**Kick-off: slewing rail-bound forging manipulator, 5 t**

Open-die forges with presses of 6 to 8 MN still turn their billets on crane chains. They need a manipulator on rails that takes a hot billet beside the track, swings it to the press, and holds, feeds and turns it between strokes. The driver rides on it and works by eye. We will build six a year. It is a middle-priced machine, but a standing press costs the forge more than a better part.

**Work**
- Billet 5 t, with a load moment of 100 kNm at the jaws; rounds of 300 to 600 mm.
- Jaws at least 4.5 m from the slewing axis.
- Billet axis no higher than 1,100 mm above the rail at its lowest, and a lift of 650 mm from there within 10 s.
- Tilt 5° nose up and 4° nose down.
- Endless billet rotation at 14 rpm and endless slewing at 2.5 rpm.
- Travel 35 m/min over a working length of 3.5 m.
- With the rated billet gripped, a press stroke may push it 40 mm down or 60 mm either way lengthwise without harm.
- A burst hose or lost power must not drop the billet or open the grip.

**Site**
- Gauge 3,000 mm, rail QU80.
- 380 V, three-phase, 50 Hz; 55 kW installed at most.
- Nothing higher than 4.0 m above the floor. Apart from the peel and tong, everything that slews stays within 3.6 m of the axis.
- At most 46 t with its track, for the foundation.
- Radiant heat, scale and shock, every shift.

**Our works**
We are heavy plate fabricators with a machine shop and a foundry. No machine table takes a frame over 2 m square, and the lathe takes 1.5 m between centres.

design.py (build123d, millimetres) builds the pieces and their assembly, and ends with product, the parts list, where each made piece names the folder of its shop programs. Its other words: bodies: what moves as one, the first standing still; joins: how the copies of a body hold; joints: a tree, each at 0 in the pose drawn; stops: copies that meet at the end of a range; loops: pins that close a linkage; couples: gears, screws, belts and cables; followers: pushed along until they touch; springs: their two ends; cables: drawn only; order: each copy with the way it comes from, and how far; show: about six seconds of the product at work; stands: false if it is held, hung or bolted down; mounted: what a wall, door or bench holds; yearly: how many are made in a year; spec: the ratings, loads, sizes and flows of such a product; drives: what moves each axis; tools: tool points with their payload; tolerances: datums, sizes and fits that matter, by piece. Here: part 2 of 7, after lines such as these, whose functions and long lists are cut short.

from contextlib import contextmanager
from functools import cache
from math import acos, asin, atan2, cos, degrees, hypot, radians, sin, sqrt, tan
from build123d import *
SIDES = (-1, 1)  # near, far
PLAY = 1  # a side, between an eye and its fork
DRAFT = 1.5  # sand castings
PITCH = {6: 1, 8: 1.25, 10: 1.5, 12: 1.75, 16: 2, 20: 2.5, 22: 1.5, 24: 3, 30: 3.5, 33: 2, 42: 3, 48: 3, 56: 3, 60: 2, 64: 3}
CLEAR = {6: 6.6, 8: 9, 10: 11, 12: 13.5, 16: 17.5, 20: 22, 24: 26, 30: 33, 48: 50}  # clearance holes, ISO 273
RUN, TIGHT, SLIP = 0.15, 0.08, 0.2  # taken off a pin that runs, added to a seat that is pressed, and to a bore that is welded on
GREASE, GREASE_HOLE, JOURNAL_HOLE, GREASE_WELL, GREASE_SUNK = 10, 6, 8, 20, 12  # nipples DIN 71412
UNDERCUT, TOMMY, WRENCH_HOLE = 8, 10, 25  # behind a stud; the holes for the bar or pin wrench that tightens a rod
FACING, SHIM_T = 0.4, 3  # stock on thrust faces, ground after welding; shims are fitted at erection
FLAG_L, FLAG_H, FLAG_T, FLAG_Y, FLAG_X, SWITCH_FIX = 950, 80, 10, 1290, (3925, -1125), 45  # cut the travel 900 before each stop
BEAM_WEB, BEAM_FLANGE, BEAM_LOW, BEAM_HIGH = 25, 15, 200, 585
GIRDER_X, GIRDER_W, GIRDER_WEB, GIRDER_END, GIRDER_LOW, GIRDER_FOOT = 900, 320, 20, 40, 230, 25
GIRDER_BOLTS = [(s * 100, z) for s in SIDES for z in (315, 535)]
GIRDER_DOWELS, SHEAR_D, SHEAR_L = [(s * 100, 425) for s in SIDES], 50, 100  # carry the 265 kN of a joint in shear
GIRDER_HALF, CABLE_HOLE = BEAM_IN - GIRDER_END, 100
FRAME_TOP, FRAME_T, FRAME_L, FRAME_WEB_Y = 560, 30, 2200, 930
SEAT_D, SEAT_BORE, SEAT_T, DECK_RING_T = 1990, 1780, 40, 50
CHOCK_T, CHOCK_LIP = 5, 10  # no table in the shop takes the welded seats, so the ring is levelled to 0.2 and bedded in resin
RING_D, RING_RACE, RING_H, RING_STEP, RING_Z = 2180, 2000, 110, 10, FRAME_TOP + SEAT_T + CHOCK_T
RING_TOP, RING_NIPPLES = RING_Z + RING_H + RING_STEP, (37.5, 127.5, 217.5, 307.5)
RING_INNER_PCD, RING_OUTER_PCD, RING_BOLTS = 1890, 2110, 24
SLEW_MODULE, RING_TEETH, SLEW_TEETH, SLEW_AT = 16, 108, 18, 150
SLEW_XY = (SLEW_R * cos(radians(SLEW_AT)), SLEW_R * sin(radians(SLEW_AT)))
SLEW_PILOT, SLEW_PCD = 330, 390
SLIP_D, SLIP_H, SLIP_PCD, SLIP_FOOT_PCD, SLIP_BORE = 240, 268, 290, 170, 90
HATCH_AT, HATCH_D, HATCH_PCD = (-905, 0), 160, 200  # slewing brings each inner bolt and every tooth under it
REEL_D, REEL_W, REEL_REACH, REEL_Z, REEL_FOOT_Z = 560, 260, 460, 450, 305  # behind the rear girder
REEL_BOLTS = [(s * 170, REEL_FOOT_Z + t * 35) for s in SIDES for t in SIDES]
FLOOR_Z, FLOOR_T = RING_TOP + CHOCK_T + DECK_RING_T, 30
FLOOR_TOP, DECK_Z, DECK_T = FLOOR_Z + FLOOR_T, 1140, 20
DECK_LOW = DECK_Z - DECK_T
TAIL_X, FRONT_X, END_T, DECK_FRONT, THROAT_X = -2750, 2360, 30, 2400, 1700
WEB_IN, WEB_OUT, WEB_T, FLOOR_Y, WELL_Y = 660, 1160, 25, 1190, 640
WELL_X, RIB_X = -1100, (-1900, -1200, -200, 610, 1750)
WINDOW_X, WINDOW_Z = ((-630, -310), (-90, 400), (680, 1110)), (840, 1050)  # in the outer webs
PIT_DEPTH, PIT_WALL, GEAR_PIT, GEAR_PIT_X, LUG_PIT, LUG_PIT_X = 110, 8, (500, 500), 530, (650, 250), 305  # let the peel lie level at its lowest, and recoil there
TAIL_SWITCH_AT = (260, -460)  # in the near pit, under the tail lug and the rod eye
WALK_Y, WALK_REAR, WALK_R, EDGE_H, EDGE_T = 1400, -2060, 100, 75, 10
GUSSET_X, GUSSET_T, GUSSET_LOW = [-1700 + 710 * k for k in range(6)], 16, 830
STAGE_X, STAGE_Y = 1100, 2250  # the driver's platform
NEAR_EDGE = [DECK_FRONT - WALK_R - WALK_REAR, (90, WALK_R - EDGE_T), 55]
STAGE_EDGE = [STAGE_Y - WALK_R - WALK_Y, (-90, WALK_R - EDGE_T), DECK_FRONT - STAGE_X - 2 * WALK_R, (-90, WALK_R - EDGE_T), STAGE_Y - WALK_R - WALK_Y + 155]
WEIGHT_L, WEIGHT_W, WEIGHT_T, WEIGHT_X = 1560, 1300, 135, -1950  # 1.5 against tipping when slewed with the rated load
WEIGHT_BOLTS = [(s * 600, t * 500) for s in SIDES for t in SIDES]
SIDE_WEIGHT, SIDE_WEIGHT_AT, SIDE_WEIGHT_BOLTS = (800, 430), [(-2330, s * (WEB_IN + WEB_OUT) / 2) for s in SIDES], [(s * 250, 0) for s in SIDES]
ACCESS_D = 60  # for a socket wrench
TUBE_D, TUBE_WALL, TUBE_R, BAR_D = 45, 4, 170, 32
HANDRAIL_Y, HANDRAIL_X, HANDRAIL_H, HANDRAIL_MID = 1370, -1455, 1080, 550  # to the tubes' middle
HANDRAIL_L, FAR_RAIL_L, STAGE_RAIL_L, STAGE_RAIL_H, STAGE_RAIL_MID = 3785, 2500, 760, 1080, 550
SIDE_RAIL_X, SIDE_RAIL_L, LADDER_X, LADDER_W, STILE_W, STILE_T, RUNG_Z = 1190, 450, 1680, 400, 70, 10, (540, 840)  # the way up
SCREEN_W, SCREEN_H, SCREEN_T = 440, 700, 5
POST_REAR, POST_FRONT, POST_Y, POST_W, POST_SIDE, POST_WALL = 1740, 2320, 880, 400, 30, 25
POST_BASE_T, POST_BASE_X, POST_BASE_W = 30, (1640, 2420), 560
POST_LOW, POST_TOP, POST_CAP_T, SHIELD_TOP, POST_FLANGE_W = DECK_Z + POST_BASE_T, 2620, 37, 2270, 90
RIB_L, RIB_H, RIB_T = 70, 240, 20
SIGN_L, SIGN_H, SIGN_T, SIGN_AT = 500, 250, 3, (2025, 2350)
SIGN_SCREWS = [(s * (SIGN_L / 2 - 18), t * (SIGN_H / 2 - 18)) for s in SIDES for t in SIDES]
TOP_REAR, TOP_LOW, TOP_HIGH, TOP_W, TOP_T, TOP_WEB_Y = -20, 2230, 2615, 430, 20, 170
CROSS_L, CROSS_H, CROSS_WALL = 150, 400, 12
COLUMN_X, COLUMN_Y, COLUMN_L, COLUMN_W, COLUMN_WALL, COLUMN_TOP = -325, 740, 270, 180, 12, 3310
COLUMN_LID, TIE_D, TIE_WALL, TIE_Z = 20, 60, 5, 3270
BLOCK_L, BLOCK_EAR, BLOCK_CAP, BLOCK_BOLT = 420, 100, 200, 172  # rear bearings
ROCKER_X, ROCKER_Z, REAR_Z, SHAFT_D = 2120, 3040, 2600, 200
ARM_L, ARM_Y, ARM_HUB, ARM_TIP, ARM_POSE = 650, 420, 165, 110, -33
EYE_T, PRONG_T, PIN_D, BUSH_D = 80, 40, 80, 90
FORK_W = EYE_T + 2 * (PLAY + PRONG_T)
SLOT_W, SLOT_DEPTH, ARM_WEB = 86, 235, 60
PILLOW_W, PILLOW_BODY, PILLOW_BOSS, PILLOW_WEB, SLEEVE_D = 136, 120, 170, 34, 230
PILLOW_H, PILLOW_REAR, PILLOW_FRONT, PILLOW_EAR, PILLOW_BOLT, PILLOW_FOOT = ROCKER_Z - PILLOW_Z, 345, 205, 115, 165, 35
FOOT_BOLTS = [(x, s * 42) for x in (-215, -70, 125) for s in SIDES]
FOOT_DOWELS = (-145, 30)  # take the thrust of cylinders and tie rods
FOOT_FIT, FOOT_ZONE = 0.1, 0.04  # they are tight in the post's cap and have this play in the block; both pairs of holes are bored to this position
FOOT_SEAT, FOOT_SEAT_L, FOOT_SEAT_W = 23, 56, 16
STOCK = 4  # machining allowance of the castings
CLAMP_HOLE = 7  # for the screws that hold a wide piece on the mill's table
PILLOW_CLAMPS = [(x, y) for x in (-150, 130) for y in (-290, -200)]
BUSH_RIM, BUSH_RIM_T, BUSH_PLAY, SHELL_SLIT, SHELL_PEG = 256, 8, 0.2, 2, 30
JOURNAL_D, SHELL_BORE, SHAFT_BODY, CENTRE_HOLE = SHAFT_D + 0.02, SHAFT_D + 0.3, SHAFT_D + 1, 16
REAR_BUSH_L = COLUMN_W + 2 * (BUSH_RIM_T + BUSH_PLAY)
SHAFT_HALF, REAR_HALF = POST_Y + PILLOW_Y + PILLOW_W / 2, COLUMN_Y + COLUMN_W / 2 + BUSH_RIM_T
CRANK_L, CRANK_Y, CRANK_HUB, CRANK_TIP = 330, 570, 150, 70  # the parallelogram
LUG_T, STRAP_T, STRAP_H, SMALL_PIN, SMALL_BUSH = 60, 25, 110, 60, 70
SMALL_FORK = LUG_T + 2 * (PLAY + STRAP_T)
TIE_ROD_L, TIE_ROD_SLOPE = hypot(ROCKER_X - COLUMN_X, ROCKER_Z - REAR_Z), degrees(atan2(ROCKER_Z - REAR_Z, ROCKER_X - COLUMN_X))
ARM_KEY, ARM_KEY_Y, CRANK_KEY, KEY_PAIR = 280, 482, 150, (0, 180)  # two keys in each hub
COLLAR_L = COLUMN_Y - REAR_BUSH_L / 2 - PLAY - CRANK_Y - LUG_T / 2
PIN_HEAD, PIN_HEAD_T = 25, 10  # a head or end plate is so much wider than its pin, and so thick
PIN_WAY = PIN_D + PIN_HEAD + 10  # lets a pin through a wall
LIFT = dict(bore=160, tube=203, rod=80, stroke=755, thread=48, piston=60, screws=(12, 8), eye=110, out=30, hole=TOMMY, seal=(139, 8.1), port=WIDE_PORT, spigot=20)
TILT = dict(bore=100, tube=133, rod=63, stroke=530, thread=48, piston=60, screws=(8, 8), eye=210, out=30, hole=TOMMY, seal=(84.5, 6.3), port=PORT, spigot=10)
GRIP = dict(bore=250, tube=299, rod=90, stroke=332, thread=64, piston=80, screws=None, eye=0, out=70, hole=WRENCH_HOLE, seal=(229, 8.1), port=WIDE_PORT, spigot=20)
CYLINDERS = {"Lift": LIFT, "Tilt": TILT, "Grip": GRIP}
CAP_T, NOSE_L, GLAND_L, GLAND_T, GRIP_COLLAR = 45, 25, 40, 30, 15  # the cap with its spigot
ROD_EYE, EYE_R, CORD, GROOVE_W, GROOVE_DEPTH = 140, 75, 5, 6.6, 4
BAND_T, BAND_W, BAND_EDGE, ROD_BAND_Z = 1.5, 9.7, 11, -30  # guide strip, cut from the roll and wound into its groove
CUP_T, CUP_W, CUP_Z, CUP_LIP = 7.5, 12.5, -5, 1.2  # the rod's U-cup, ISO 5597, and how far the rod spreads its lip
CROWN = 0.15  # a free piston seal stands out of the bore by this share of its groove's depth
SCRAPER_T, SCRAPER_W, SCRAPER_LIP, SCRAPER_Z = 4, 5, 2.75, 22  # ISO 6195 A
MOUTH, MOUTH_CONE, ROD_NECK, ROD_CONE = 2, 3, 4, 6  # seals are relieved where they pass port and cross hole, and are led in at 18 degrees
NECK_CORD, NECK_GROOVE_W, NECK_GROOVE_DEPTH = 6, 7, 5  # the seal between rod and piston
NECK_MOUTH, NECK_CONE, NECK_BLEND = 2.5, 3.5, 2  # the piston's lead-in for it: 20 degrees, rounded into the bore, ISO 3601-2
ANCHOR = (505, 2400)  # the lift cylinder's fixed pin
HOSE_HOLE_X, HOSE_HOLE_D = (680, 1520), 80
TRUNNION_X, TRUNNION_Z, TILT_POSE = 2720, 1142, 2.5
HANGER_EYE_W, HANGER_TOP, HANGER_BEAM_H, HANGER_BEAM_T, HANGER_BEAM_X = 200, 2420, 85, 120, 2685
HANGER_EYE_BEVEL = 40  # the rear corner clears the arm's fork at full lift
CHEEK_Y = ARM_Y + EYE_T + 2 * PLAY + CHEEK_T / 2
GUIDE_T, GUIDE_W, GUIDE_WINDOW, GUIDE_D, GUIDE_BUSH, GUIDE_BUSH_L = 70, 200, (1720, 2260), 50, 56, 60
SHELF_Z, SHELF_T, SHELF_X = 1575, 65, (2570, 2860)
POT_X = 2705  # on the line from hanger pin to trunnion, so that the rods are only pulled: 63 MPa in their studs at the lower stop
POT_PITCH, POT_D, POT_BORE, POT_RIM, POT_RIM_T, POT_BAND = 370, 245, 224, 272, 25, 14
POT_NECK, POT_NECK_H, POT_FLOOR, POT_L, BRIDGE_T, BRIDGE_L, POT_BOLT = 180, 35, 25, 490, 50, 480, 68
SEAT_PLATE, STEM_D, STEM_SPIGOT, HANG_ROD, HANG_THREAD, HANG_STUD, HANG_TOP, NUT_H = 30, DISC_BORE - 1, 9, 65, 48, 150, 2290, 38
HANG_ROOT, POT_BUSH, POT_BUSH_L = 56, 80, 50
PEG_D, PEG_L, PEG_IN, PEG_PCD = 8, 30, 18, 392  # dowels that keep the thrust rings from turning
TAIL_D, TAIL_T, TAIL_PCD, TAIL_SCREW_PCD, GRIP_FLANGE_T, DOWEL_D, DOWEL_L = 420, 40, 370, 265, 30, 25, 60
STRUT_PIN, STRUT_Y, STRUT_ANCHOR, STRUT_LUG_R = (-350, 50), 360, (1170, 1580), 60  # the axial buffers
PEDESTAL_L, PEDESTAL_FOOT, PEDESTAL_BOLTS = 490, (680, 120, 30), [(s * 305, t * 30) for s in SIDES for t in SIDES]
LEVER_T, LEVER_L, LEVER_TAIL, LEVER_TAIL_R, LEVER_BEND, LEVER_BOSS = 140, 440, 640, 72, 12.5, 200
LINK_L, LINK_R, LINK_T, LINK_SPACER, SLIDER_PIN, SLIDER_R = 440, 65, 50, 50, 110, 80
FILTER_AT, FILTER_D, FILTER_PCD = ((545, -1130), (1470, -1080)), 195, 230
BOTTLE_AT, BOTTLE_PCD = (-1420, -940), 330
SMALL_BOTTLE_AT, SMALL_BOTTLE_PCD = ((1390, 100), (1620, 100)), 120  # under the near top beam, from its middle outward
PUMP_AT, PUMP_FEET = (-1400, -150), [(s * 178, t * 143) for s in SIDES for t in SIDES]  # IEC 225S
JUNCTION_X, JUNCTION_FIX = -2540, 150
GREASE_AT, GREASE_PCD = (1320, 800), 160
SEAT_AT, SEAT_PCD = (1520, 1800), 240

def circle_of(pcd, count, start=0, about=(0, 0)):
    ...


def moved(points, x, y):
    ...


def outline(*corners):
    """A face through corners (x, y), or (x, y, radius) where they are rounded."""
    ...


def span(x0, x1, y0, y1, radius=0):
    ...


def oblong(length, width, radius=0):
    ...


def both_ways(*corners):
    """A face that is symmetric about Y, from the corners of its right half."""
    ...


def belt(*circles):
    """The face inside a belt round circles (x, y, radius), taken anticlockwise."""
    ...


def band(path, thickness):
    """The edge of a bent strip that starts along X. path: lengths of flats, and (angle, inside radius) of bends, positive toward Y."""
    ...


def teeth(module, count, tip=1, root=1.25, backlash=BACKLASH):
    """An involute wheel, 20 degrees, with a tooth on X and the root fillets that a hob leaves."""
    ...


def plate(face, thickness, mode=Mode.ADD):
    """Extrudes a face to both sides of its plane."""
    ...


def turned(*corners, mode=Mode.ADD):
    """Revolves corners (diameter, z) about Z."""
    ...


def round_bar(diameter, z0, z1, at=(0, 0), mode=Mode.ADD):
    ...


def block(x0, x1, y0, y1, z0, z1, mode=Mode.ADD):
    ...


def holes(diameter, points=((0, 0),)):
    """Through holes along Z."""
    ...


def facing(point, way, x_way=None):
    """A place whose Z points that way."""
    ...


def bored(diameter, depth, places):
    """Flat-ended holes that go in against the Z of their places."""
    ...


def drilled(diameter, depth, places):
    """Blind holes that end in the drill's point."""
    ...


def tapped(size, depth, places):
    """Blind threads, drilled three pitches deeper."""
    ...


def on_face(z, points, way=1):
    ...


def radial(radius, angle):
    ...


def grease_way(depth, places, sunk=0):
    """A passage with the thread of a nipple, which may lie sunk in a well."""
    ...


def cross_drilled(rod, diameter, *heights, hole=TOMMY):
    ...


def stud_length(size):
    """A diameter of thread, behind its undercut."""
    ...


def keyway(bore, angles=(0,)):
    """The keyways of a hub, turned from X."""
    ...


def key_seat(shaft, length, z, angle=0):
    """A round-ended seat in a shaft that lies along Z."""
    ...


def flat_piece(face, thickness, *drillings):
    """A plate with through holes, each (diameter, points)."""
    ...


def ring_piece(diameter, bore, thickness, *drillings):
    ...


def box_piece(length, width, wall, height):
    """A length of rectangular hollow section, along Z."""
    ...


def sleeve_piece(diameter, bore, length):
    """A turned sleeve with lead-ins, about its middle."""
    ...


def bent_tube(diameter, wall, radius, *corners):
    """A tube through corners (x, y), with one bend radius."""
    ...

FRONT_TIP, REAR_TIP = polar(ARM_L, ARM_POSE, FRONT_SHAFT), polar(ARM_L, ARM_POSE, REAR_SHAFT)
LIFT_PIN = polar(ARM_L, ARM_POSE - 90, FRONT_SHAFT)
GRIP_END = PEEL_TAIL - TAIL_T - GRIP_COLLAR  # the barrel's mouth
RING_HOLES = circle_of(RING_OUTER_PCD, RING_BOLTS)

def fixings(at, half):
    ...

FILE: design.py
@cache
def make_girder_end():
    return flat_piece(span(-GIRDER_W / 2 - 20, GIRDER_W / 2 + 20, GIRDER_LOW - GIRDER_FOOT, BEAM_HIGH), GIRDER_END, (30, GIRDER_BOLTS), (SHEAR_D, GIRDER_DOWELS))


@cache
def make_girder_foot():
    return flat_piece(oblong(GIRDER_W + 40, 2 * GIRDER_HALF), GIRDER_FOOT)


@cache
def make_frame_web():
    half = GIRDER_X - GIRDER_W / 2
    return flat_piece(span(-half, half, GIRDER_LOW + 50, FRAME_TOP - FRAME_T), GIRDER_WEB)


@cache
def make_frame_top():
    return flat_piece(oblong(FRAME_L, 2 * GIRDER_HALF), FRAME_T, (SLIP_BORE, [(0, 0)]), (CLEAR[12], circle_of(SLIP_FOOT_PCD, 4, 45)))


@cache
def make_cable_reel():
    """The drum turns inside this housing. The foot lies on z = 0; Y is the height."""
    with BuildPart() as reel:
        block(-200, 200, REEL_FOOT_Z - 60, REEL_FOOT_Z + 60, 0, 15)
        block(-100, 100, REEL_FOOT_Z - 45, REEL_FOOT_Z + 45, 15, REEL_REACH)
        with Locations(facing((0, REEL_Z, REEL_REACH), (1, 0, 0))):
            Cylinder(REEL_D / 2, REEL_W)
            Cylinder(140, REEL_W + 360)  # spring on one side, slip ring on the other
        block(-REEL_W / 2, REEL_W / 2, REEL_Z - REEL_D / 2, REEL_Z - REEL_D / 2 + 90, REEL_REACH, REEL_REACH + 220)  # roller mouth
        bored(CLEAR[16], 15, on_face(15, REEL_BOLTS))
    return reel.part


@cache
def make_seat_ring():
    return ring_piece(SEAT_D, SEAT_BORE, SEAT_T, (24, circle_of(RING_INNER_PCD, RING_BOLTS)))


@cache
def make_lower_chock():
    return ring_piece(SEAT_D, SEAT_BORE, CHOCK_T, (CLEAR[24], circle_of(RING_INNER_PCD, RING_BOLTS)))


@cache
def make_upper_chock():
    """Its lip keeps the ring where the pinion's backlash was set."""
    rim = RING_D + 2 * CHOCK_LIP
    with BuildPart() as chock:
        turned((RING_RACE + 10, 0), (RING_D, 0), (RING_D, -CHOCK_LIP), (rim, -CHOCK_LIP), (rim, CHOCK_T), (RING_RACE + 10, CHOCK_T))
        holes(CLEAR[24], RING_HOLES)
    return chock.part


@cache
def make_deck_ring():
    """Spreads the girders' load round the slewing ring."""
    return ring_piece(RING_D + 2 * CHOCK_LIP, RING_RACE + 10, DECK_RING_T, (CLEAR[24], RING_HOLES))


RACE_PORTS = [Pos(0, 0, 60) * radial(RING_D / 2, angle) for angle in RING_NIPPLES]


@cache
def make_slewing_inner_ring():
    with BuildPart() as ring:
        round_bar(RING_RACE - 0.2, 0, RING_H)
        round_bar(RING_RACE + 39.8, 40.1, 79.9)  # the row of balls
        extrude(teeth(SLEW_MODULE, RING_TEETH, tip=1.25, root=0.9, backlash=-0.5), RING_H, dir=(0, 0, 1), mode=Mode.SUBTRACT)
        holes(CLEAR[24], circle_of(RING_INNER_PCD, RING_BOLTS))
        bored(56, 20, on_face(RING_H, circle_of(RING_INNER_PCD, RING_BOLTS)))
    return ring.part


@cache
def make_slewing_outer_ring():
    top = RING_H + RING_STEP
    with BuildPart() as ring:
        turned((RING_RACE, RING_STEP), (RING_D, RING_STEP), (RING_D, top), (RING_RACE, top), (RING_RACE, 80), (RING_RACE + 40, 80), (RING_RACE + 40, 40), (RING_RACE, 40))
        bored(24, 50, on_face(top, RING_HOLES))
        bored(GREASE, 15, RACE_PORTS)
    return ring.part


PINION_TOP = RING_Z + RING_H - FLOOR_TOP


@cache
def make_slew_drive():
    """Planetary reducer, spring brake and piston motor, standing on its flange."""
    with BuildPart() as drive:
        turned((100.2, PINION_TOP + 5), (220, PINION_TOP + 5), (SLEW_PILOT - 0.2, -FLOOR_T - 5), (SLEW_PILOT - 0.2, 0), (440, 0), (440, 30), (310, 30), (310, 330), (250, 350), (250, 480),
               (170, 490), (170, 700), (0, 700), (0, 120), (100.2, 120))
        holes(CLEAR[20], circle_of(SLEW_PCD, 8, 22.5))
    return drive.part


@cache
def make_slew_pinion():
    with BuildPart() as pinion:
        extrude(Plane.XY.offset(PINION_TOP - 100) * teeth(SLEW_MODULE, SLEW_TEETH, backlash=0.5), 100, dir=(0, 0, 1))
        round_bar(100, PINION_TOP, 119.9)
    return pinion.part


@cache
def make_slip_ring_core():
    with BuildPart() as core:
        turned((SLIP_BORE, 0), (220, 0), (220, 25), (130, 25), (130, SLIP_H - 10), (0, SLIP_H - 10), (0, 60), (SLIP_BORE, 60))
        bored(12, 25, on_face(0, circle_of(SLIP_FOOT_PCD, 4, 45), -1))
    return core.part


@cache
def make_slip_ring_housing():
    seat = FLOOR_TOP - FRAME_TOP
    with BuildPart() as housing:
        turned((130.2, 40), (SLIP_D, 40), (SLIP_D, seat), (330, seat), (330, seat + 12), (SLIP_D, seat + 12), (SLIP_D, SLIP_H), (0, SLIP_H), (0, SLIP_H - 9.9), (130.2, SLIP_H - 9.9))
        block(-60, 60, -270, -160, seat, seat + 70)  # terminal box
        holes(CLEAR[12], circle_of(SLIP_PCD, 4, 45))
    return housing.part


# Deck

PITS = [("Gear", GEAR_PIT, (GEAR_PIT_X, 0)), *[("Lug", LUG_PIT, (LUG_PIT_X, s * ARM_Y)) for s in SIDES]]
HATCH_BOLTS = circle_of(HATCH_PCD, 4, 45)


@cache
def make_deck_floor():
    throat = WEB_IN - 30
    with BuildPart() as floor:
        plate(outline((TAIL_X, -FLOOR_Y), (FRONT_X, -FLOOR_Y), (FRONT_X, -throat), (THROAT_X, -throat, 200), (THROAT_X, throat, 200),
                      (FRONT_X, throat), (FRONT_X, FLOOR_Y), (TAIL_X, FLOOR_Y)), FLOOR_T)
        for _, size, at in PITS:
            plate(Pos(*at) * oblong(size[0] - 2 * PIT_WALL, size[1] - 2 * PIT_WALL, PIT_WALL), FLOOR_T, Mode.SUBTRACT)
        holes(CLEAR[24], RING_HOLES)
        holes(HATCH_D, [HATCH_AT])
        holes(10, moved(HATCH_BOLTS, *HATCH_AT))
        holes(SLEW_PILOT, [SLEW_XY])
        holes(20, circle_of(SLEW_PCD, 8, 22.5, SLEW_XY))
        holes(SLIP_D + 4)
        holes(12, circle_of(SLIP_PCD, 4, 45))
        holes(24, moved(WEIGHT_BOLTS, WEIGHT_X, 0) + [point for at in SIDE_WEIGHT_AT for point in moved(SIDE_WEIGHT_BOLTS, *at)])
        holes(20, [point for s in SIDES for point in moved(PEDESTAL_BOLTS, STRUT_ANCHOR[0], s * STRUT_Y)])
    return floor.part


@cache
def make_hatch_cover():
    return ring_piece(HATCH_PCD + 40, 0, 6, (CLEAR[10], HATCH_BOLTS))


@cache
def make_gear_pit():
    return box_piece(*GEAR_PIT, PIT_WALL, PIT_DEPTH)


@cache
def make_gear_pit_floor():
    return flat_piece(oblong(GEAR_PIT[0] + 10, GEAR_PIT[1] + 10, 20), PIT_WALL)


@cache
def make_lug_pit():
    return box_piece(*LUG_PIT, PIT_WALL, PIT_DEPTH)


@cache
def make_lug_pit_floor():
    return flat_piece(oblong(LUG_PIT[0] + 10, LUG_PIT[1] + 10, 20), PIT_WALL)


@cache
def make_switch_pit_floor():
    with BuildPart() as floor:
        add(make_lug_pit_floor())
        holes(6, fixings((TAIL_SWITCH_AT[0] - LUG_PIT_X, TAIL_SWITCH_AT[1] + ARM_Y), SWITCH_FIX))
    return floor.part


@cache
def make_deck_web():
    return flat_piece(span(TAIL_X, FRONT_X, FLOOR_TOP, DECK_LOW), WEB_T)


@cache
def make_window_web():
    with BuildPart() as web:
        add(make_deck_web())
        for ends in WINDOW_X:
            plate(span(*ends, *WINDOW_Z, 25), WEB_T, Mode.SUBTRACT)
    return web.part


@cache
def make_deck_rib():
    return flat_piece(span(WEB_IN + WEB_T, WEB_OUT - WEB_T, FLOOR_TOP, DECK_LOW), GUSSET_T)


@cache
def make_well_wall():
    return flat_piece(span(-WEB_IN, WEB_IN, FLOOR_TOP, DECK_LOW), DECK_T)


@cache
def make_tail_wall():
    return flat_piece(span(-FLOOR_Y, FLOOR_Y, FLOOR_Z, DECK_Z), END_T)


@cache
def make_front_wall():
    return flat_piece(span(WEB_IN - 50, FLOOR_Y + 50, FLOOR_Z, DECK_LOW), END_T)


@cache
def make_counterweight():
    return flat_piece(oblong(WEIGHT_L, WEIGHT_W, 30), WEIGHT_T, (CLEAR[24], WEIGHT_BOLTS))


@cache
def make_side_weight():
    return flat_piece(oblong(*SIDE_WEIGHT, 30), WEIGHT_T, (CLEAR[24], SIDE_WEIGHT_BOLTS))


def gusset_face(reach):
    return outline((WEB_OUT, GUSSET_LOW), (reach - EDGE_T, DECK_LOW - EDGE_H), (reach - EDGE_T, DECK_LOW), (WEB_OUT, DECK_LOW))


@cache
def make_walkway_gusset():
    return flat_piece(gusset_face(WALK_Y), GUSSET_T)


@cache
def make_platform_gusset():
    return flat_piece(gusset_face(STAGE_Y), GUSSET_T)


def access_holes(side):
    """Over the slewing ring's bolts that lie inside a girder."""
    return [(x, y) for x, y in RING_HOLES if side * y > WEB_IN]


JUNCTION_BOLTS = [(JUNCTION_X + s * JUNCTION_FIX, 60 - FLOOR_Y) for s in SIDES]


@cache
def make_near_deck():
    with BuildPart() as deck:
        plate(outline((TAIL_X, -FLOOR_Y), (WALK_REAR, -FLOOR_Y), (WALK_REAR, -WALK_Y), (DECK_FRONT, -WALK_Y, WALK_R), (DECK_FRONT, -WELL_Y), (TAIL_X, -WELL_Y)), DECK_T)
        holes(ACCESS_D, access_holes(-1))
        holes(12, [point for at in FILTER_AT for point in circle_of(FILTER_PCD, 4, 45, at)] + JUNCTION_BOLTS)
        holes(16, circle_of(BOTTLE_PCD, 4, 45, BOTTLE_AT))
    return deck.part


@cache
def make_far_deck():
    with BuildPart() as deck:
        plate(outline((TAIL_X, WELL_Y), (DECK_FRONT, WELL_Y), (DECK_FRONT, STAGE_Y, WALK_R), (STAGE_X, STAGE_Y, WALK_R), (STAGE_X, WALK_Y),
                      (WALK_REAR, WALK_Y), (WALK_REAR, FLOOR_Y), (TAIL_X, FLOOR_Y)), DECK_T)
        holes(ACCESS_D, access_holes(1))
        holes(12, circle_of(GREASE_PCD, 4, 45, GREASE_AT) + circle_of(SEAT_PCD, 4, 45, SEAT_AT))
    return deck.part


@cache
def make_tail_deck():
    return flat_piece(span(TAIL_X, WELL_X, -WELL_Y, WELL_Y), DECK_T, (16, moved(PUMP_FEET, *PUMP_AT)))


def strip_piece(path, thickness, width):
    return flat_piece(band(path, thickness), width)


@cache
def make_near_edge():
    return strip_piece(NEAR_EDGE, EDGE_T, EDGE_H)


@cache
def make_far_edge():
    return flat_piece(span(WALK_REAR, STAGE_X, DECK_LOW - EDGE_H, DECK_LOW), EDGE_T)


@cache
def make_platform_edge():
    return strip_piece(STAGE_EDGE, EDGE_T, EDGE_H)


def hoop(length, height):
    return (0, 0), (0, height), (length, height), (length, 0)


def handrail(length, height, middle):
    """A hoop whose legs are drilled for the knee bar."""
    with BuildPart() as rail:
        add(bent_tube(TUBE_D, TUBE_WALL, TUBE_R, *hoop(length, height)))
        bored(BAR_D + SLIP, length + 2 * TUBE_D, [facing((-TUBE_D, middle, 0), (-1, 0, 0))])
    return rail.part


@cache
def make_near_handrail():
    return handrail(HANDRAIL_L, HANDRAIL_H, HANDRAIL_MID)


@cache
def make_far_handrail():
    return handrail(FAR_RAIL_L, HANDRAIL_H, HANDRAIL_MID)


@cache
def make_platform_rail():
    return handrail(STAGE_RAIL_L, STAGE_RAIL_H, STAGE_RAIL_MID)


@cache
def make_side_rail():
    return handrail(SIDE_RAIL_L, STAGE_RAIL_H, STAGE_RAIL_MID)


def tube_piece(diameter, wall, length):
    return ring_piece(diameter, diameter - 2 * wall, length)


@cache
def make_near_knee_bar():
    return ring_piece(BAR_D, 0, HANDRAIL_L + TUBE_D)


@cache
def make_far_knee_bar():
    return ring_piece(BAR_D, 0, FAR_RAIL_L + TUBE_D)


@cache
def make_platform_knee_bar():
    return ring_piece(BAR_D, 0, STAGE_RAIL_L + TUBE_D)


@cache
def make_side_knee_bar():
    return ring_piece(BAR_D, 0, SIDE_RAIL_L + TUBE_D)


@cache
def make_ladder_stile():
    """Ends above the track's stops, and outside the truck's corners."""
    face = outline((STAGE_Y, RUNG_Z[0] - 40, 20), (STAGE_Y + STILE_W, RUNG_Z[0] - 40, 20), (STAGE_Y + STILE_W, DECK_Z, 20), (STAGE_Y, DECK_Z))
    return flat_piece(face, STILE_T, (BAR_D + SLIP, [(STAGE_Y + STILE_W / 2, z) for z in RUNG_Z]))


@cache
def make_ladder_rung():
    return ring_piece(BAR_D, 0, LADDER_W + STILE_T)


@cache
def make_stanchion():
    with BuildPart() as post:
        round_bar(TUBE_D, 0, HANDRAIL_H - 12)
        holes(TUBE_D - 2 * TUBE_WALL)
        bored(BAR_D + SLIP, TUBE_D, [facing((TUBE_D / 2, 0, HANDRAIL_MID), (1, 0, 0))])
        bored(TUBE_D + SLIP, TUBE_D, [facing((TUBE_D / 2, 0, HANDRAIL_H), (1, 0, 0))])  # coped to the rail
    return post.part


@cache
def make_heat_screen():
    return flat_piece(span(0, SCREEN_W, 0, SCREEN_H), SCREEN_T)


# Posts, top beams and rear columns

@cache
def make_post_base():
    return flat_piece(span(*POST_BASE_X, -POST_BASE_W / 2, POST_BASE_W / 2), POST_BASE_T)


@cache
def make_post_side():
    return flat_piece(span(POST_REAR, POST_FRONT, POST_LOW, POST_TOP), POST_SIDE, (PIN_WAY, [LIFT_PIN]))


@cache
def make_sign_side():
    """The post's side that carries the maker's plate."""
    return flat_piece(span(POST_REAR, POST_FRONT, POST_LOW, POST_TOP), POST_SIDE, (6, moved(SIGN_SCREWS, *SIGN_AT)))


@cache
def make_name_plate():
    return flat_piece(oblong(SIGN_L, SIGN_H, 12), SIGN_T, (CLEAR[6], SIGN_SCREWS))


@cache
def make_post_back():
    return flat_piece(span(POST_SIDE - POST_W / 2, POST_W / 2 - POST_SIDE, POST_LOW, TOP_LOW), POST_WALL)


@cache
def make_heat_shield():
    return flat_piece(span(-POST_W / 2, POST_W / 2, POST_LOW, SHIELD_TOP), POST_WALL)


@cache
def make_post_flange():
    return flat_piece(span(-POST_FLANGE_W / 2, POST_FLANGE_W / 2, SHIELD_TOP, POST_TOP), POST_WALL)


@cache
def make_post_cap():
    return flat_piece(span(POST_REAR, POST_FRONT + POST_WALL, -PILLOW_W / 2, PILLOW_W / 2), POST_CAP_T, (20, moved(FOOT_BOLTS, ROCKER_X, 0)),
                      (DOWEL_D, [(ROCKER_X + x, 0) for x in FOOT_DOWELS]))

@cache
def make_pillow_shim():  # brings the four blocks into line under the shaft
    return flat_piece(span(-PILLOW_REAR, PILLOW_FRONT, -PILLOW_BODY / 2, PILLOW_BODY / 2), SHIM_T, (CLEAR[20], FOOT_BOLTS), (DOWEL_D + 1, [(x, 0) for x in FOOT_DOWELS]))


@cache
def make_post_gusset():
    return flat_piece(outline((0, 0), (RIB_L, 0), (RIB_L, 15), (15, RIB_H), (0, RIB_H)), RIB_T)


@cache
def make_top_beam_web():
    return flat_piece(span(TOP_REAR, POST_REAR, TOP_LOW + TOP_T, TOP_HIGH - TOP_T), TOP_T, (PIN_WAY, [ANCHOR, LIFT_PIN]))


@cache
def make_top_beam_face():
    """The web that adjoins the maker's plate."""
    return flat_piece(span(TOP_REAR, POST_REAR, TOP_LOW + TOP_T, TOP_HIGH - TOP_T), TOP_T, (PIN_WAY, [ANCHOR]))


SMALL_BOTTLE_BOLTS = [(x + s * SMALL_BOTTLE_PCD / 2, y) for x, y in SMALL_BOTTLE_AT for s in SIDES]


@cache
def make_top_beam_sole():
    with BuildPart() as flange:
        plate(span(TOP_REAR, POST_REAR, -TOP_W / 2, TOP_W / 2), TOP_T)
        holes(HOSE_HOLE_D, [(x, 0) for x in HOSE_HOLE_X])
        holes(10, SMALL_BOTTLE_BOLTS)
    return flange.part


@cache
def make_top_beam_flange():
    notch, half = FORK_W / 2 + 30, TOP_W / 2  # room for the crank
    return flat_piece(outline((TOP_REAR, -half), (POST_REAR, -half), (POST_REAR, -notch), (POST_REAR - 110, -notch, 30), (POST_REAR - 110, notch, 30),
                              (POST_REAR, notch), (POST_REAR, half), (TOP_REAR, half)), TOP_T)


@cache
def make_top_beam_end():
    return flat_piece(span(-TOP_W / 2, TOP_W / 2, TOP_LOW, TOP_HIGH), TOP_T)


@cache
def make_top_beam_stiffener():
    return flat_piece(span(TOP_WEB_Y + TOP_T / 2, TOP_W / 2, TOP_LOW + TOP_T, TOP_HIGH - TOP_T), GUSSET_T)


@cache
def make_anchor_lug():
    return flat_piece(span(ANCHOR[0] - 300, ANCHOR[0] + 90, TOP_LOW + TOP_T, TOP_HIGH - TOP_T), PRONG_T, (PIN_D, [ANCHOR]))


@cache
def make_cross_beam():
    return box_piece(CROSS_L, CROSS_H, CROSS_WALL, 2 * POST_Y - POST_W)


@cache
def make_lower_column():
    return box_piece(COLUMN_L, COLUMN_W, COLUMN_WALL, TOP_LOW - DECK_Z)


@cache
def make_upper_column():
    return box_piece(COLUMN_L, COLUMN_W, COLUMN_WALL, COLUMN_TOP - REAR_Z - BLOCK_CAP)


@cache
def make_column_lid():
    return flat_piece(oblong(COLUMN_L + 10, COLUMN_W + 10, 20), COLUMN_LID)


@cache
def make_column_tie():
    return tube_piece(TIE_D, TIE_WALL, 2 * COLUMN_Y - COLUMN_W)


@cache
def make_rear_bearing():
    """The lower half, about the shaft; it reaches forward to the top beam."""
    with BuildPart() as bearing:
        plate(outline((-COLUMN_L / 2 - 10, TOP_LOW - REAR_Z), (TOP_REAR - TOP_T - COLUMN_X, TOP_LOW - REAR_Z), (TOP_REAR - TOP_T - COLUMN_X, 0),
                      (-BLOCK_L / 2, 0), (-BLOCK_L / 2, -150)), COLUMN_W)
        holes(SLEEVE_D)
        tapped(24, 48, [facing((s * BLOCK_BOLT, 0, 0), (0, 1, 0)) for s in SIDES])
    return bearing.part


@cache
def make_rear_bearing_cap():
    with BuildPart() as cap:
        plate(both_ways((BLOCK_L / 2, 0), (BLOCK_L / 2, BLOCK_EAR), (COLUMN_L / 2 + 5, BLOCK_EAR, 5), (COLUMN_L / 2 + 5, BLOCK_CAP)), COLUMN_W)
        holes(SLEEVE_D)
        bored(CLEAR[24], BLOCK_EAR, [facing((s * BLOCK_BOLT, BLOCK_EAR, 0), (0, 1, 0)) for s in SIDES])
    return cap.part


# Rockers

def drafted(face, thickness):
    """A cast slab, parted in its middle plane."""
    extrude(face, thickness / 2, taper=DRAFT)
    mirror(about=Plane.XY)


def sunk(face, top, floor, radius, sides=SIDES):
    """A cast pocket from the height top down to floor, with its floor's edges rounded."""
    with BuildPart() as pocket:
        extrude(face, top - floor, taper=2 * DRAFT)
        fillet(pocket.faces().sort_by(Axis.Z)[-1].edges(), radius)
    below = Pos(0, 0, -top) * pocket.part
    add([below.mirror(Plane.XY) if way > 0 else below for way in sides], mode=Mode.SUBTRACT)


def rounded(face, radius):
    """The faces with all their corners rounded."""
    with BuildSketch() as sketch:
        add(face)
        sharp = lambda v: abs(Vector.dot(*[e.tangent_at(Vector(v)) for e in sketch.edges() if e.distance_to(v) < 0.001])) < 0.999
        fillet(sketch.vertices().filter_by(sharp), radius)
    return sketch.sketch


PEG_SEAT = facing((0, SLEEVE_D / 2 + PEG_IN, SHELL_PEG), (0, -1, 0))  # the peg that keeps a shell in its place


def pillow_boss():
    for way in SIDES:
        turned((0, 0), (2 * PILLOW_BOSS, 0), (2 * PILLOW_BOSS - 4, way * PILLOW_W / 2), (0, way * PILLOW_W / 2))


@cache
def pillow_block_casting():
    """About the shaft, with stock on the foot and the joint face."""
    low, rim = -PILLOW_H - STOCK, 28
    with BuildPart() as casting:
        drafted(outline((-PILLOW_REAR, low), (PILLOW_FRONT, low), (PILLOW_FRONT, STOCK), (-PILLOW_FRONT, STOCK), (-PILLOW_FRONT, -100, 60), (-PILLOW_REAR, low + 45, 20)), PILLOW_BODY)
        with BuildPart() as boss:
            pillow_boss()
            split(bisect_by=Plane.XZ.offset(-STOCK / 2), keep=Keep.TOP)
        with BuildSketch(mode=Mode.PRIVATE) as pockets:
            foot = PILLOW_FOOT + 1 - PILLOW_H
            add(outline((-PILLOW_REAR + rim + 5, foot), (PILLOW_FRONT - rim, foot), (PILLOW_FRONT - rim, -115), (-PILLOW_FRONT + rim - 5, -115)))
            Circle(PILLOW_BOSS + 2, mode=Mode.SUBTRACT)
            Rectangle(rim, 2 * PILLOW_H, mode=Mode.SUBTRACT)
        for face in pockets.faces():
            sunk(rounded(face, 12), PILLOW_BODY / 2, PILLOW_WEB / 2, 5)
    return casting.part


@cache
def make_pillow_block():
    with BuildPart() as pillow:
        add(pillow_block_casting())
        block(-2 * PILLOW_REAR, PILLOW_REAR, -PILLOW_H, 0, -PILLOW_W, PILLOW_W, Mode.INTERSECT)
        holes(SLEEVE_D)
        bored(BUSH_RIM + 4, BUSH_RIM_T + BUSH_PLAY, [facing((0, 0, s * PILLOW_W / 2), (0, 0, s)) for s in SIDES])
        tapped(24, 52, [facing((s * PILLOW_BOLT, 0, 0), (0, 1, 0)) for s in SIDES])
        for x, z in FOOT_BOLTS:  # seats of the bolts' heads
            with BuildSketch(Plane.XY.offset(z * (FOOT_SEAT + PILLOW_BODY / 2) / abs(z))):
                with Locations((x, PILLOW_FOOT - PILLOW_H + FOOT_SEAT_W / 2)):
                    SlotOverall(FOOT_SEAT_L, FOOT_SEAT_W)
            extrude(amount=PILLOW_BODY / 2, both=True, mode=Mode.SUBTRACT)
        bored(CLEAR[20], PILLOW_FOOT, [facing((x, -PILLOW_H, z), (0, -1, 0)) for x, z in FOOT_BOLTS])
        drilled(DOWEL_D + FOOT_FIT, DOWEL_L / 2 + 2, [facing((x, -PILLOW_H, 0), (0, -1, 0)) for x in FOOT_DOWELS])
        drilled(PEG_D, PEG_IN + 3, [Rot(0, 0, 180) * PEG_SEAT * Pos(0, 0, PEG_IN + 1)])
        holes(CLAMP_HOLE, PILLOW_CLAMPS)
    return pillow.part


@cache
def pillow_cap_casting():
    with BuildPart() as casting:
        drafted(both_ways((PILLOW_FRONT, -STOCK), (PILLOW_FRONT, PILLOW_EAR + STOCK, 10)), PILLOW_BODY)
        with BuildPart():
            pillow_boss()
            split(bisect_by=Plane.XZ.offset(STOCK / 2), keep=Keep.BOTTOM)
        for s in SIDES:  # room for the rims of the bush
            turned((0, s * (PILLOW_BODY / 2 - 2)), (BUSH_RIM + 6, s * (PILLOW_BODY / 2 - 2)), (BUSH_RIM + 8, s * PILLOW_W / 2), (0, s * PILLOW_W / 2), mode=Mode.SUBTRACT)
    return casting.part


@cache
def make_pillow_cap():
    with BuildPart() as cap:
        add(pillow_cap_casting())
        split(bisect_by=Plane.XZ, keep=Keep.BOTTOM)
        holes(SLEEVE_D)
        for s in SIDES:  # seats of the bolts' heads
            block(s * (PILLOW_BOLT - 30), s * 2 * PILLOW_BOLT, PILLOW_EAR, 2 * PILLOW_EAR, -PILLOW_W, PILLOW_W, Mode.SUBTRACT)
        bored(CLEAR[24], PILLOW_EAR, [facing((s * PILLOW_BOLT, PILLOW_EAR, 0), (0, 1, 0)) for s in SIDES])
        grease_way(PILLOW_BOSS - SHAFT_D / 2, [radial(PILLOW_BOSS, 90)])
        drilled(PEG_D, PEG_IN + 3, [PEG_SEAT * Pos(0, 0, PEG_IN + 1)])
    return cap.part


def rimmed_bush(length):
    """Its rims keep it in a split housing."""
    bore, end = SHELL_BORE, length / 2
    half = [(bore, end - 1), (bore + 2, end), (BUSH_RIM, end), (BUSH_RIM, end - BUSH_RIM_T), (SLEEVE_D, end - BUSH_RIM_T)]
    with BuildPart() as bush:
        turned(*half, *[(d, -z) for d, z in reversed(half)])
    return bush.part


@cache
def make_rocker_shell():
    """Half a bush, with a hole for the grease and one for its peg; it is changed without pulling an arm off the shaft."""
    with BuildPart() as shell:
        add(rimmed_bush(PILLOW_W))
        split(bisect_by=Plane.XZ.offset(-SHELL_SLIT / 2), keep=Keep.BOTTOM)
        bored(GREASE, SHAFT_D / 2, [radial(SLEEVE_D / 2 + 1, 90)])
        bored(PEG_D + 0.2, SHAFT_D / 2, [Pos(0, 0, SHELL_PEG) * radial(SLEEVE_D / 2 + 1, 90)])
    return shell.part


@cache
def make_rear_bush():
    return rimmed_bush(REAR_BUSH_L)


@cache
def rocker_arm_casting():
    """The pattern's shape: an I-section between hub and fork."""
    with BuildPart() as casting:
        drafted(belt((0, 0, ARM_HUB), (ARM_L, 0, ARM_TIP), (ARM_L / 2, 42, ARM_TIP)), FORK_W)
        sunk(outline((ARM_HUB + 5, -112, 25), (ARM_L - SLOT_DEPTH - 30, -95, 25), (ARM_L - SLOT_DEPTH - 30, 105, 25), (ARM_HUB + 5, 118, 25)), FORK_W / 2, ARM_WEB / 2, 10)
    return casting.part


def fork_core(past=0):
    with BuildPart() as core:
        plate(Plane.XZ * outline((ARM_L - SLOT_DEPTH, -SLOT_W / 2, 20), (ARM_L + ARM_TIP + 5 + past, -SLOT_W / 2), (ARM_L + ARM_TIP + 5 + past, SLOT_W / 2),
                                 (ARM_L - SLOT_DEPTH, SLOT_W / 2, 20)), 2 * (ARM_HUB + past))
    return core.part


@cache
def make_rocker_arm():
    with BuildPart() as arm:
        add(rocker_arm_casting())
        add(fork_core(), mode=Mode.SUBTRACT)
        holes(SHAFT_D)
        holes(PIN_D, [(ARM_L, 0)])
        keyway(SHAFT_D, KEY_PAIR)
    return arm.part


SHAFT_SHOULDER = ARM_Y - FORK_W / 2
FRONT_SEATS = ((SHAFT_SHOULDER, CRANK_Y + LUG_T / 2), (POST_Y - FORK_W / 2, POST_Y + FORK_W / 2))
REAR_SEATS = ((SHAFT_SHOULDER, CRANK_Y + LUG_T / 2 + COLLAR_L),)


def rocker_shaft(half, seats):
    """The arms stop on the shoulders of its middle."""
    with BuildPart() as shaft:
        Cylinder(JOURNAL_D / 2, 2 * half)
        Cylinder(SHAFT_BODY / 2, 2 * SHAFT_SHOULDER)
        for s in SIDES:
            for start, end in seats:
                round_bar(SHAFT_D + TIGHT, s * start, s * end)
            for angle in KEY_PAIR:
                key_seat(SHAFT_D, ARM_KEY, s * ARM_KEY_Y, angle)
    return shaft.part


@cache
def make_front_shaft():
    with BuildPart() as shaft:
        add(rocker_shaft(SHAFT_HALF, FRONT_SEATS))
        for s in SIDES:
            drilled(CENTRE_HOLE, CENTRE_HOLE, on_face(s * SHAFT_HALF, [(0, 0)], s))
            for angle in KEY_PAIR:
                key_seat(SHAFT_D, CRANK_KEY, s * POST_Y, angle - 90)
    return shaft.part


@cache
def make_rear_shaft():
    """Its journals lie under the columns, and are greased from its ends."""
    radius = JOURNAL_D / 2
    with BuildPart() as shaft:
        add(rocker_shaft(REAR_HALF, REAR_SEATS))
        for s in SIDES:
            grease_way(REAR_HALF - COLUMN_Y + 10, on_face(s * REAR_HALF, [(0, 0)], s))
            bored(JOURNAL_HOLE, radius, [facing((0, radius, s * COLUMN_Y), (0, 1, 0))])
    return shaft.part


@cache
def make_shaft_collar():
    with BuildPart() as collar:
        add(sleeve_piece(SHAFT_D + 60, SHAFT_D, COLLAR_L))
        keyway(SHAFT_D, KEY_PAIR)
    return collar.part


@cache
def make_tie_crank():
    """Its hub reaches to the arm, along Z, to give the keys more to bear on."""
    with BuildPart() as crank:
        plate(belt((0, 0, CRANK_HUB), (0, -CRANK_L, CRANK_TIP)), LUG_T)
        round_bar(2 * CRANK_HUB - 10, 0, CRANK_Y - ARM_Y - FORK_W / 2 - PLAY)
        holes(SHAFT_D)
        holes(SMALL_BUSH, [(0, -CRANK_L)])
        keyway(SHAFT_D, KEY_PAIR)
    return crank.part


@cache
def make_tie_strap():
    return flat_piece(belt((0, 0, STRAP_H / 2), (TIE_ROD_L, 0, STRAP_H / 2)), STRAP_T, (SMALL_PIN, [(0, 0), (TIE_ROD_L, 0)]))


@cache
def make_strap_spacer():
    return ring_piece(SMALL_PIN, 0, LUG_T + 2 * PLAY)


def headed_pin(diameter, grip):
    """The head's underside is at z = 0; a screw in the tip holds the end plate."""
    head, shank = diameter + PIN_HEAD, diameter - RUN
    with BuildPart() as pin:
        turned((0, PIN_HEAD_T), (head - 4, PIN_HEAD_T), (head, PIN_HEAD_T - 2), (head, 0), (shank, 0), (shank, 2 - grip), (shank - 4, -grip), (0, -grip))
        tapped(16, 26, on_face(-grip, [(0, 0)], -1))
    return pin.part


def greased_pin(diameter, grip):
    outlet = round(0.55 * grip)
    with BuildPart() as pin:
        add(headed_pin(diameter, grip))
        grease_way(PIN_HEAD_T + outlet + 4, on_face(PIN_HEAD_T, [(0, 0)]), GREASE_SUNK)
        bored(GREASE_HOLE, diameter / 2, [facing((diameter / 2, 0, -outlet), (1, 0, 0))])
    return pin.part


@cache
def make_grease_nipple():
    with BuildPart() as nipple:
        round_bar(GREASE, -10, 0)
        hexagon(11, 0, 4)
        round_bar(6.5, 4, 12)
        holes(2.5)
    return nipple.part


@cache
def make_arm_pin():
    return greased_pin(PIN_D, FORK_W)


@cache
def make_rod_pin():
    return greased_pin(SMALL_PIN, SMALL_FORK)


@cache
def make_link_pin():  # the tong is too hot for grease: its pins run in graphite paste
    return headed_pin(PIN_D, LEVER_T + 2 * (PLAY + LINK_T))


@cache
def make_pin_plate():
    return ring_piece(PIN_D + PIN_HEAD, CLEAR[16], PIN_HEAD_T)


@cache
def make_small_pin_plate():
    return ring_piece(SMALL_PIN + PIN_HEAD, CLEAR[16], PIN_HEAD_T)


@cache
def make_eye_bush():  # DIN 1850
    return sleeve_piece(BUSH_D + TIGHT, PIN_D, EYE_T)


@cache
def make_small_bush():
    return sleeve_piece(SMALL_BUSH + TIGHT, SMALL_PIN, LUG_T)


# Cylinders: Z points from the cap toward the rod, and the oil ports look along X

def barrel_length(size):
    return size["spigot"] + 2 * NOSE_L + size["piston"] + size["stroke"] + GLAND_L


def port_places(size):
    return size["spigot"] + NOSE_L / 2, barrel_length(size) - GLAND_L - NOSE_L / 2


def gland_screws(size):
    return circle_of((size["bore"] + MOUTH + size["tube"]) / 2, size["screws"][1], 22.5)


def barrel_mouth(size):
    """Corners (diameter, z) of the wider length that holds the gland and the port."""
    bore, end = size["bore"], barrel_length(size)
    start = min(end - GLAND_L - NOSE_L, port_places(size)[1] - size["port"] / 2 - 1)
    return (bore, start - MOUTH_CONE), (bore + MOUTH, start), (bore + MOUTH, end - MOUTH_CONE), (bore + 2 * MOUTH, end)


def barrel(size):
    with BuildPart() as tube:
        turned((size["tube"], barrel_length(size)), (size["tube"], 0), (size["bore"], 0), *barrel_mouth(size))
        for z in port_places(size):
            bored(size["port"], (size["tube"] - size["bore"]) / 2 + 5, [facing((size["tube"] / 2, 0, z), (1, 0, 0))])
        if size["screws"]:
            tapped(size["screws"][0], 24, on_face(barrel_length(size), gland_screws(size)))
    return tube.part


def cap_rim(size):
    return CAP_T - size["spigot"]


def cylinder_cap(size):
    """The barrel's end is at z = 0. The nose stops the piston and keeps the port open."""
    spigot, nose, rim, depth = size["bore"] - 0.2, size["bore"] - 24, cap_rim(size), size["spigot"]
    with BuildPart() as cap:
        turned((0, -rim), (size["tube"] - 4, -rim), (size["tube"], 2 - rim), (size["tube"], 0), (spigot, 0), (spigot, depth),
               (nose, depth), (nose, depth + NOSE_L), (0, depth + NOSE_L))
    return cap.part


def seal_groove(bottom, top, z, width):
    turned((bottom, z - width / 2), (top, z - width / 2), (top, z + width / 2), (bottom, z + width / 2), mode=Mode.SUBTRACT)


def gland_seal(size):
    """The bore of the O-ring between gland and barrel."""
    return size["bore"] + MOUTH - 2 * GROOVE_DEPTH


def gland(size):
    """The barrel's mouth is at z = 0."""
    rod, spigot, nose = size["rod"], size["bore"] + MOUTH - 0.1, size["bore"] - 24
    flange, thick = (size["tube"], GLAND_T) if size["screws"] else (size["tube"] - 1, GRIP_COLLAR)
    with BuildPart() as head:
        turned((rod + 0.4, -GLAND_L - NOSE_L), (nose, -GLAND_L - NOSE_L), (nose, -GLAND_L), (spigot - 3, -GLAND_L), (spigot, 3 - GLAND_L), (spigot, 0),
               (flange, 0), (flange, thick), (rod + 0.4, thick))
        seal_groove(gland_seal(size), spigot + 1, -GLAND_L / 2, GROOVE_W)
        seal_groove(rod, rod + 2 * BAND_T, ROD_BAND_Z, BAND_W)
        seal_groove(rod, rod + 2 * CUP_T, CUP_Z, CUP_W)
        if size["screws"]:  # the rod is out in the scale, and has a scraper
            seal_groove(rod, rod + 2 * SCRAPER_T, SCRAPER_Z + SCRAPER_W / 2, SCRAPER_W)
            round_bar(rod + 2 * SCRAPER_LIP, SCRAPER_Z, thick, mode=Mode.SUBTRACT)
            holes(CLEAR[size["screws"][0]], gland_screws(size))
    return head.part


def neck_seal(size):
    """The bore of the O-ring in the rod's undercut, which keeps the oil from passing along the thread."""
    return size["thread"] - 5


def neck_bore(size):
    """The piston's counterbore, which squeezes that ring."""
    return neck_seal(size) + 2 * NECK_GROOVE_DEPTH


def piston(size):
    length, seat = size["piston"], neck_bore(size)
    with BuildPart() as disc:
        round_bar(size["bore"] - 0.6, 0, length)
        chamfer(disc.edges().filter_by(GeomType.CIRCLE), 1)
        seal_groove(size["seal"][0], size["bore"], length / 2, size["seal"][1])
        for z in (BAND_EDGE, length - BAND_EDGE):
            seal_groove(size["bore"] - 2 * BAND_T, size["bore"], z, BAND_W)
        holes(size["thread"])
        turned((0, length), (seat + NECK_MOUTH, length), (seat, length - NECK_CONE, NECK_BLEND), (seat, length - NECK_GROOVE_W), (0, length - NECK_GROOVE_W), mode=Mode.SUBTRACT)
        drilled(TOMMY, 12, on_face(0, circle_of((size["thread"] + size["bore"]) / 2, 2), -1))  # for a pin spanner
    return disc.part


def rod_length(size):
    return size["stroke"] + NOSE_L + GLAND_L + (GLAND_T if size["screws"] else GRIP_COLLAR) + size["out"]


def threaded_end(thread, length, at, way):
    """A stud with its undercut, from a shoulder at that height."""
    neck, root = UNDERCUT, thread - 1.6 * PITCH[thread]
    corners = [(0, 0), (root, 0), (root, neck), (thread, neck), (thread, length - 2.5), (thread - 5, length), (0, length)]
    turned(*[(d, at + way * z) for d, z in corners])


def neck_length(size):
    return size["out"] - ROD_CONE - 4


def piston_rod(size):
    """The piston's shoulder is at z = 0."""
    d, end, neck = size["rod"] - 0.1, rod_length(size), rod_length(size) - neck_length(size)
    with BuildPart() as rod:
        turned((0, 0), (d, 0), (d, neck - ROD_CONE), (size["rod"] - ROD_NECK, neck), (size["rod"] - ROD_NECK, end), (0, end))
        threaded_end(size["thread"], stud_length(size["thread"]), 0, -1)
        threaded_end(size["thread"], stud_length(size["thread"]), rod_length(size), 1)
    return rod.part


def finished_rod(size):
    return cross_drilled(piston_rod(size), size["rod"], rod_length(size) - neck_length(size) / 2, hole=size["hole"])


def eye_face(length):
    with BuildSketch() as eye:
        Circle(EYE_R)
        add(outline((0, -EYE_R), (length, 20 - EYE_R), (length, EYE_R - 20), (0, EYE_R)))
    return eye.sketch


@cache
def make_rod_eye():
    with BuildPart() as eye:
        plate(eye_face(ROD_EYE), EYE_T)
        holes(BUSH_D)
        tapped(LIFT["thread"], stud_length(LIFT["thread"]) + 6, [facing((ROD_EYE, 0, 0), (1, 0, 0))])
    return eye.part


@cache
def make_lift_eye():
    return flat_piece(eye_face(LIFT["eye"]), EYE_T, (BUSH_D, [(0, 0)]))


@cache
def make_tilt_eye():
    with BuildSketch() as eye:
        Circle(EYE_R)
        add(outline((0, -EYE_R), (TILT["eye"], -42), (TILT["eye"], 42), (0, EYE_R)))
    return flat_piece(eye.sketch, EYE_T, (BUSH_D, [(0, 0)]))


@cache
def make_lift_barrel():
    return barrel(LIFT)


@cache
def make_lift_cap():
    return cylinder_cap(LIFT)


@cache
def make_lift_gland():
    return gland(LIFT)


@cache
def make_lift_piston():
    return piston(LIFT)


@cache
def make_lift_rod():
    return finished_rod(LIFT)


@cache
def make_tilt_barrel():
    return barrel(TILT)


@cache
def make_tilt_cap():
    return cylinder_cap(TILT)


@cache
def make_tilt_gland():
    return gland(TILT)


@cache
def make_tilt_piston():
    return piston(TILT)


@cache
def make_tilt_rod():
    return finished_rod(TILT)


@cache
def make_grip_barrel():
    return barrel(GRIP)


@cache
def make_grip_gland():
    return gland(GRIP)


@cache
def make_grip_piston():
    return piston(GRIP)


@cache
def make_grip_rod():
    return finished_rod(GRIP)


UNION_D, UNION_L, UNION_COLLAR, UNION_JOURNAL = 130, 280, 110, 80
UNION_PCD, UNION_LUG, STAY_T = 180, (150, 95), 12
UNION_OUTLET, UNION_INLETS = 80, (230, 160)  # the stem's ports and the housing's, from the cap
UNION_PORTS = [facing((0, s * UNION_D / 2, UNION_OUTLET), (0, s, 0), (s, 0, 0)) for s in SIDES]  # closing, opening
UNION_X = GRIP_END - barrel_length(GRIP) - cap_rim(GRIP)


@cache
def make_grip_cap():
    with BuildPart() as cap:
        add(cylinder_cap(GRIP))
        tapped(10, 18, on_face(-cap_rim(GRIP), circle_of(UNION_PCD, 4, 45), -1))
    return cap.part


@cache
def make_o_ring(bore, cord):
    with BuildPart() as ring:
        Torus((bore + cord) / 2, cord / 2)
    return ring.part


@cache
def make_piston_seal(kind):
    """Double-acting, drawn free: the bore squeezes its crown."""
    (root, width), bore = CYLINDERS[kind]["seal"], CYLINDERS[kind]["bore"]
    depth, half = bore - root, width / 2 - 0.1
    flank = [(root, half / 3), (root + 0.45 * depth, half), (root + 0.7 * depth, half), (bore + CROWN * depth, half / 3)]
    with BuildPart() as seal:
        turned(*[(d, -z) for d, z in flank], *reversed(flank))
    return seal.part


@cache
def make_piston_band(kind):
    return ring_piece(CYLINDERS[kind]["bore"] - 0.05, CYLINDERS[kind]["bore"] - 2 * BAND_T, BAND_W - 0.2)


@cache
def make_rod_band(kind):
    return ring_piece(CYLINDERS[kind]["rod"] + 2 * BAND_T, CYLINDERS[kind]["rod"], BAND_W - 0.2)


@cache
def make_rod_seal(kind):
    """A U-cup, open toward the oil, drawn in its groove with the inner lip free."""
    rod, half = CYLINDERS[kind]["rod"], CUP_W / 2 - 0.2
    heel = rod + 2 * CUP_T
    with BuildPart() as cup:
        turned((rod - 2 * CUP_LIP, 1 - half), (rod + 2, -half), (rod + CUP_T, 0), (heel - 4, -half), (heel, -half), (heel, half), (rod + 0.2, half), (rod + 0.2, 0))
    return cup.part


@cache
def make_scraper(kind):
    """Its lip stands out of the gland."""
    rod, lip = CYLINDERS[kind]["rod"], GLAND_T - SCRAPER_Z
    with BuildPart() as ring:
        turned((rod + 0.6, 0), (rod + 2 * SCRAPER_T, 0), (rod + 2 * SCRAPER_T, SCRAPER_W), (rod + 2 * SCRAPER_LIP, SCRAPER_W), (rod + 2 * SCRAPER_LIP, lip),
               (rod - 0.1, lip + 3), (rod - 0.1, lip), (rod + 0.6, SCRAPER_W))
    return ring.part


# Hanger, buffer pots and yoke: drawn at their heights

@cache
def make_hanger_eye():
    half, foot = HANGER_EYE_W / 2, HANGER_TOP - FRONT_TIP[1]
    with BuildPart() as eye:
        with BuildSketch():
            Circle(half)
            add(outline((-half, foot + HANGER_EYE_BEVEL), (HANGER_EYE_BEVEL - half, foot), (half, foot), (half, 0), (-half, 0)))
        extrude(amount=EYE_T / 2, both=True)
        holes(BUSH_D)
    return eye.part


@cache
def make_hanger_beam():
    """Arched over the middle pot's rod."""
    half, low = CHEEK_Y - GUIDE_T / 2, HANGER_TOP - HANGER_BEAM_H
    return flat_piece(both_ways((80, low + BRIDGE_T, 80), (200, low, 80), (half, low), (half, HANGER_TOP), (220, HANGER_TOP, 80), (100, HANGER_TOP + BRIDGE_T, 80)), HANGER_BEAM_T)


@cache
def make_guide_frame():
    low = SHELF_Z + SHELF_T
    with BuildPart() as frame:
        plate(both_ways((GUIDE_W / 2, low), (GUIDE_W / 2, HANGER_TOP, 25)), GUIDE_T)
        plate(span(-45, 45, *GUIDE_WINDOW, 15), GUIDE_T, Mode.SUBTRACT)
        bored(GUIDE_BUSH, GUIDE_WINDOW[0] - low, [facing((0, low, 0), (0, -1, 0))])
        bored(GUIDE_BUSH, HANGER_TOP - GUIDE_WINDOW[1], [facing((0, HANGER_TOP, 0), (0, 1, 0))])
    return frame.part


@cache
def make_guide_bush():  # greased through the frame's window
    return sleeve_piece(GUIDE_BUSH + TIGHT, GUIDE_D, GUIDE_BUSH_L)


POTS = [(POT_X, k * POT_PITCH) for k in (-1, 0, 1)]
POT_BOLTS = [(0, s * POT_BOLT) for s in SIDES]


@cache
def make_pot_shelf():
    half, waist = CHEEK_Y + GUIDE_T / 2 + 10, TRUNNION_X + GUIDE_W / 2 + 10
    corners = [(SHELF_X[0] - 10, half), (waist, half), (waist, half - 80), (SHELF_X[1], half - 110, 20)]
    face = outline(*[(c[0], -c[1], *c[2:]) for c in corners], *reversed(corners))
    return flat_piece(face, SHELF_T, (HANG_ROD + 2, POTS), (CLEAR[16], [point for at in POTS for point in moved(POT_BOLTS, *at)]),
                      (GUIDE_BUSH + 2, [(TRUNNION_X, s * CHEEK_Y) for s in SIDES]))


@cache
def make_pot_bridge():
    return flat_piece(oblong(2 * (SHELF_X[1] - POT_X) - 30, BRIDGE_L, 15), BRIDGE_T, (HANG_ROD + 2, [(0, 0)]), (CLEAR[16], POT_BOLTS))


@cache
def make_pot_foot():
    top = POT_NECK_H + POT_FLOOR
    with BuildPart() as foot:
        turned((POT_BUSH, 0), (POT_NECK, 0), (POT_NECK, POT_NECK_H), (POT_D - 6, POT_NECK_H), (POT_D, POT_NECK_H + 3), (POT_D, top), (POT_BUSH, top))
        tapped(16, 32, on_face(0, POT_BOLTS, -1))
    return foot.part


@cache
def make_pot_bush():
    return sleeve_piece(POT_BUSH + TIGHT, HANG_ROD + 0.3, POT_BUSH_L)
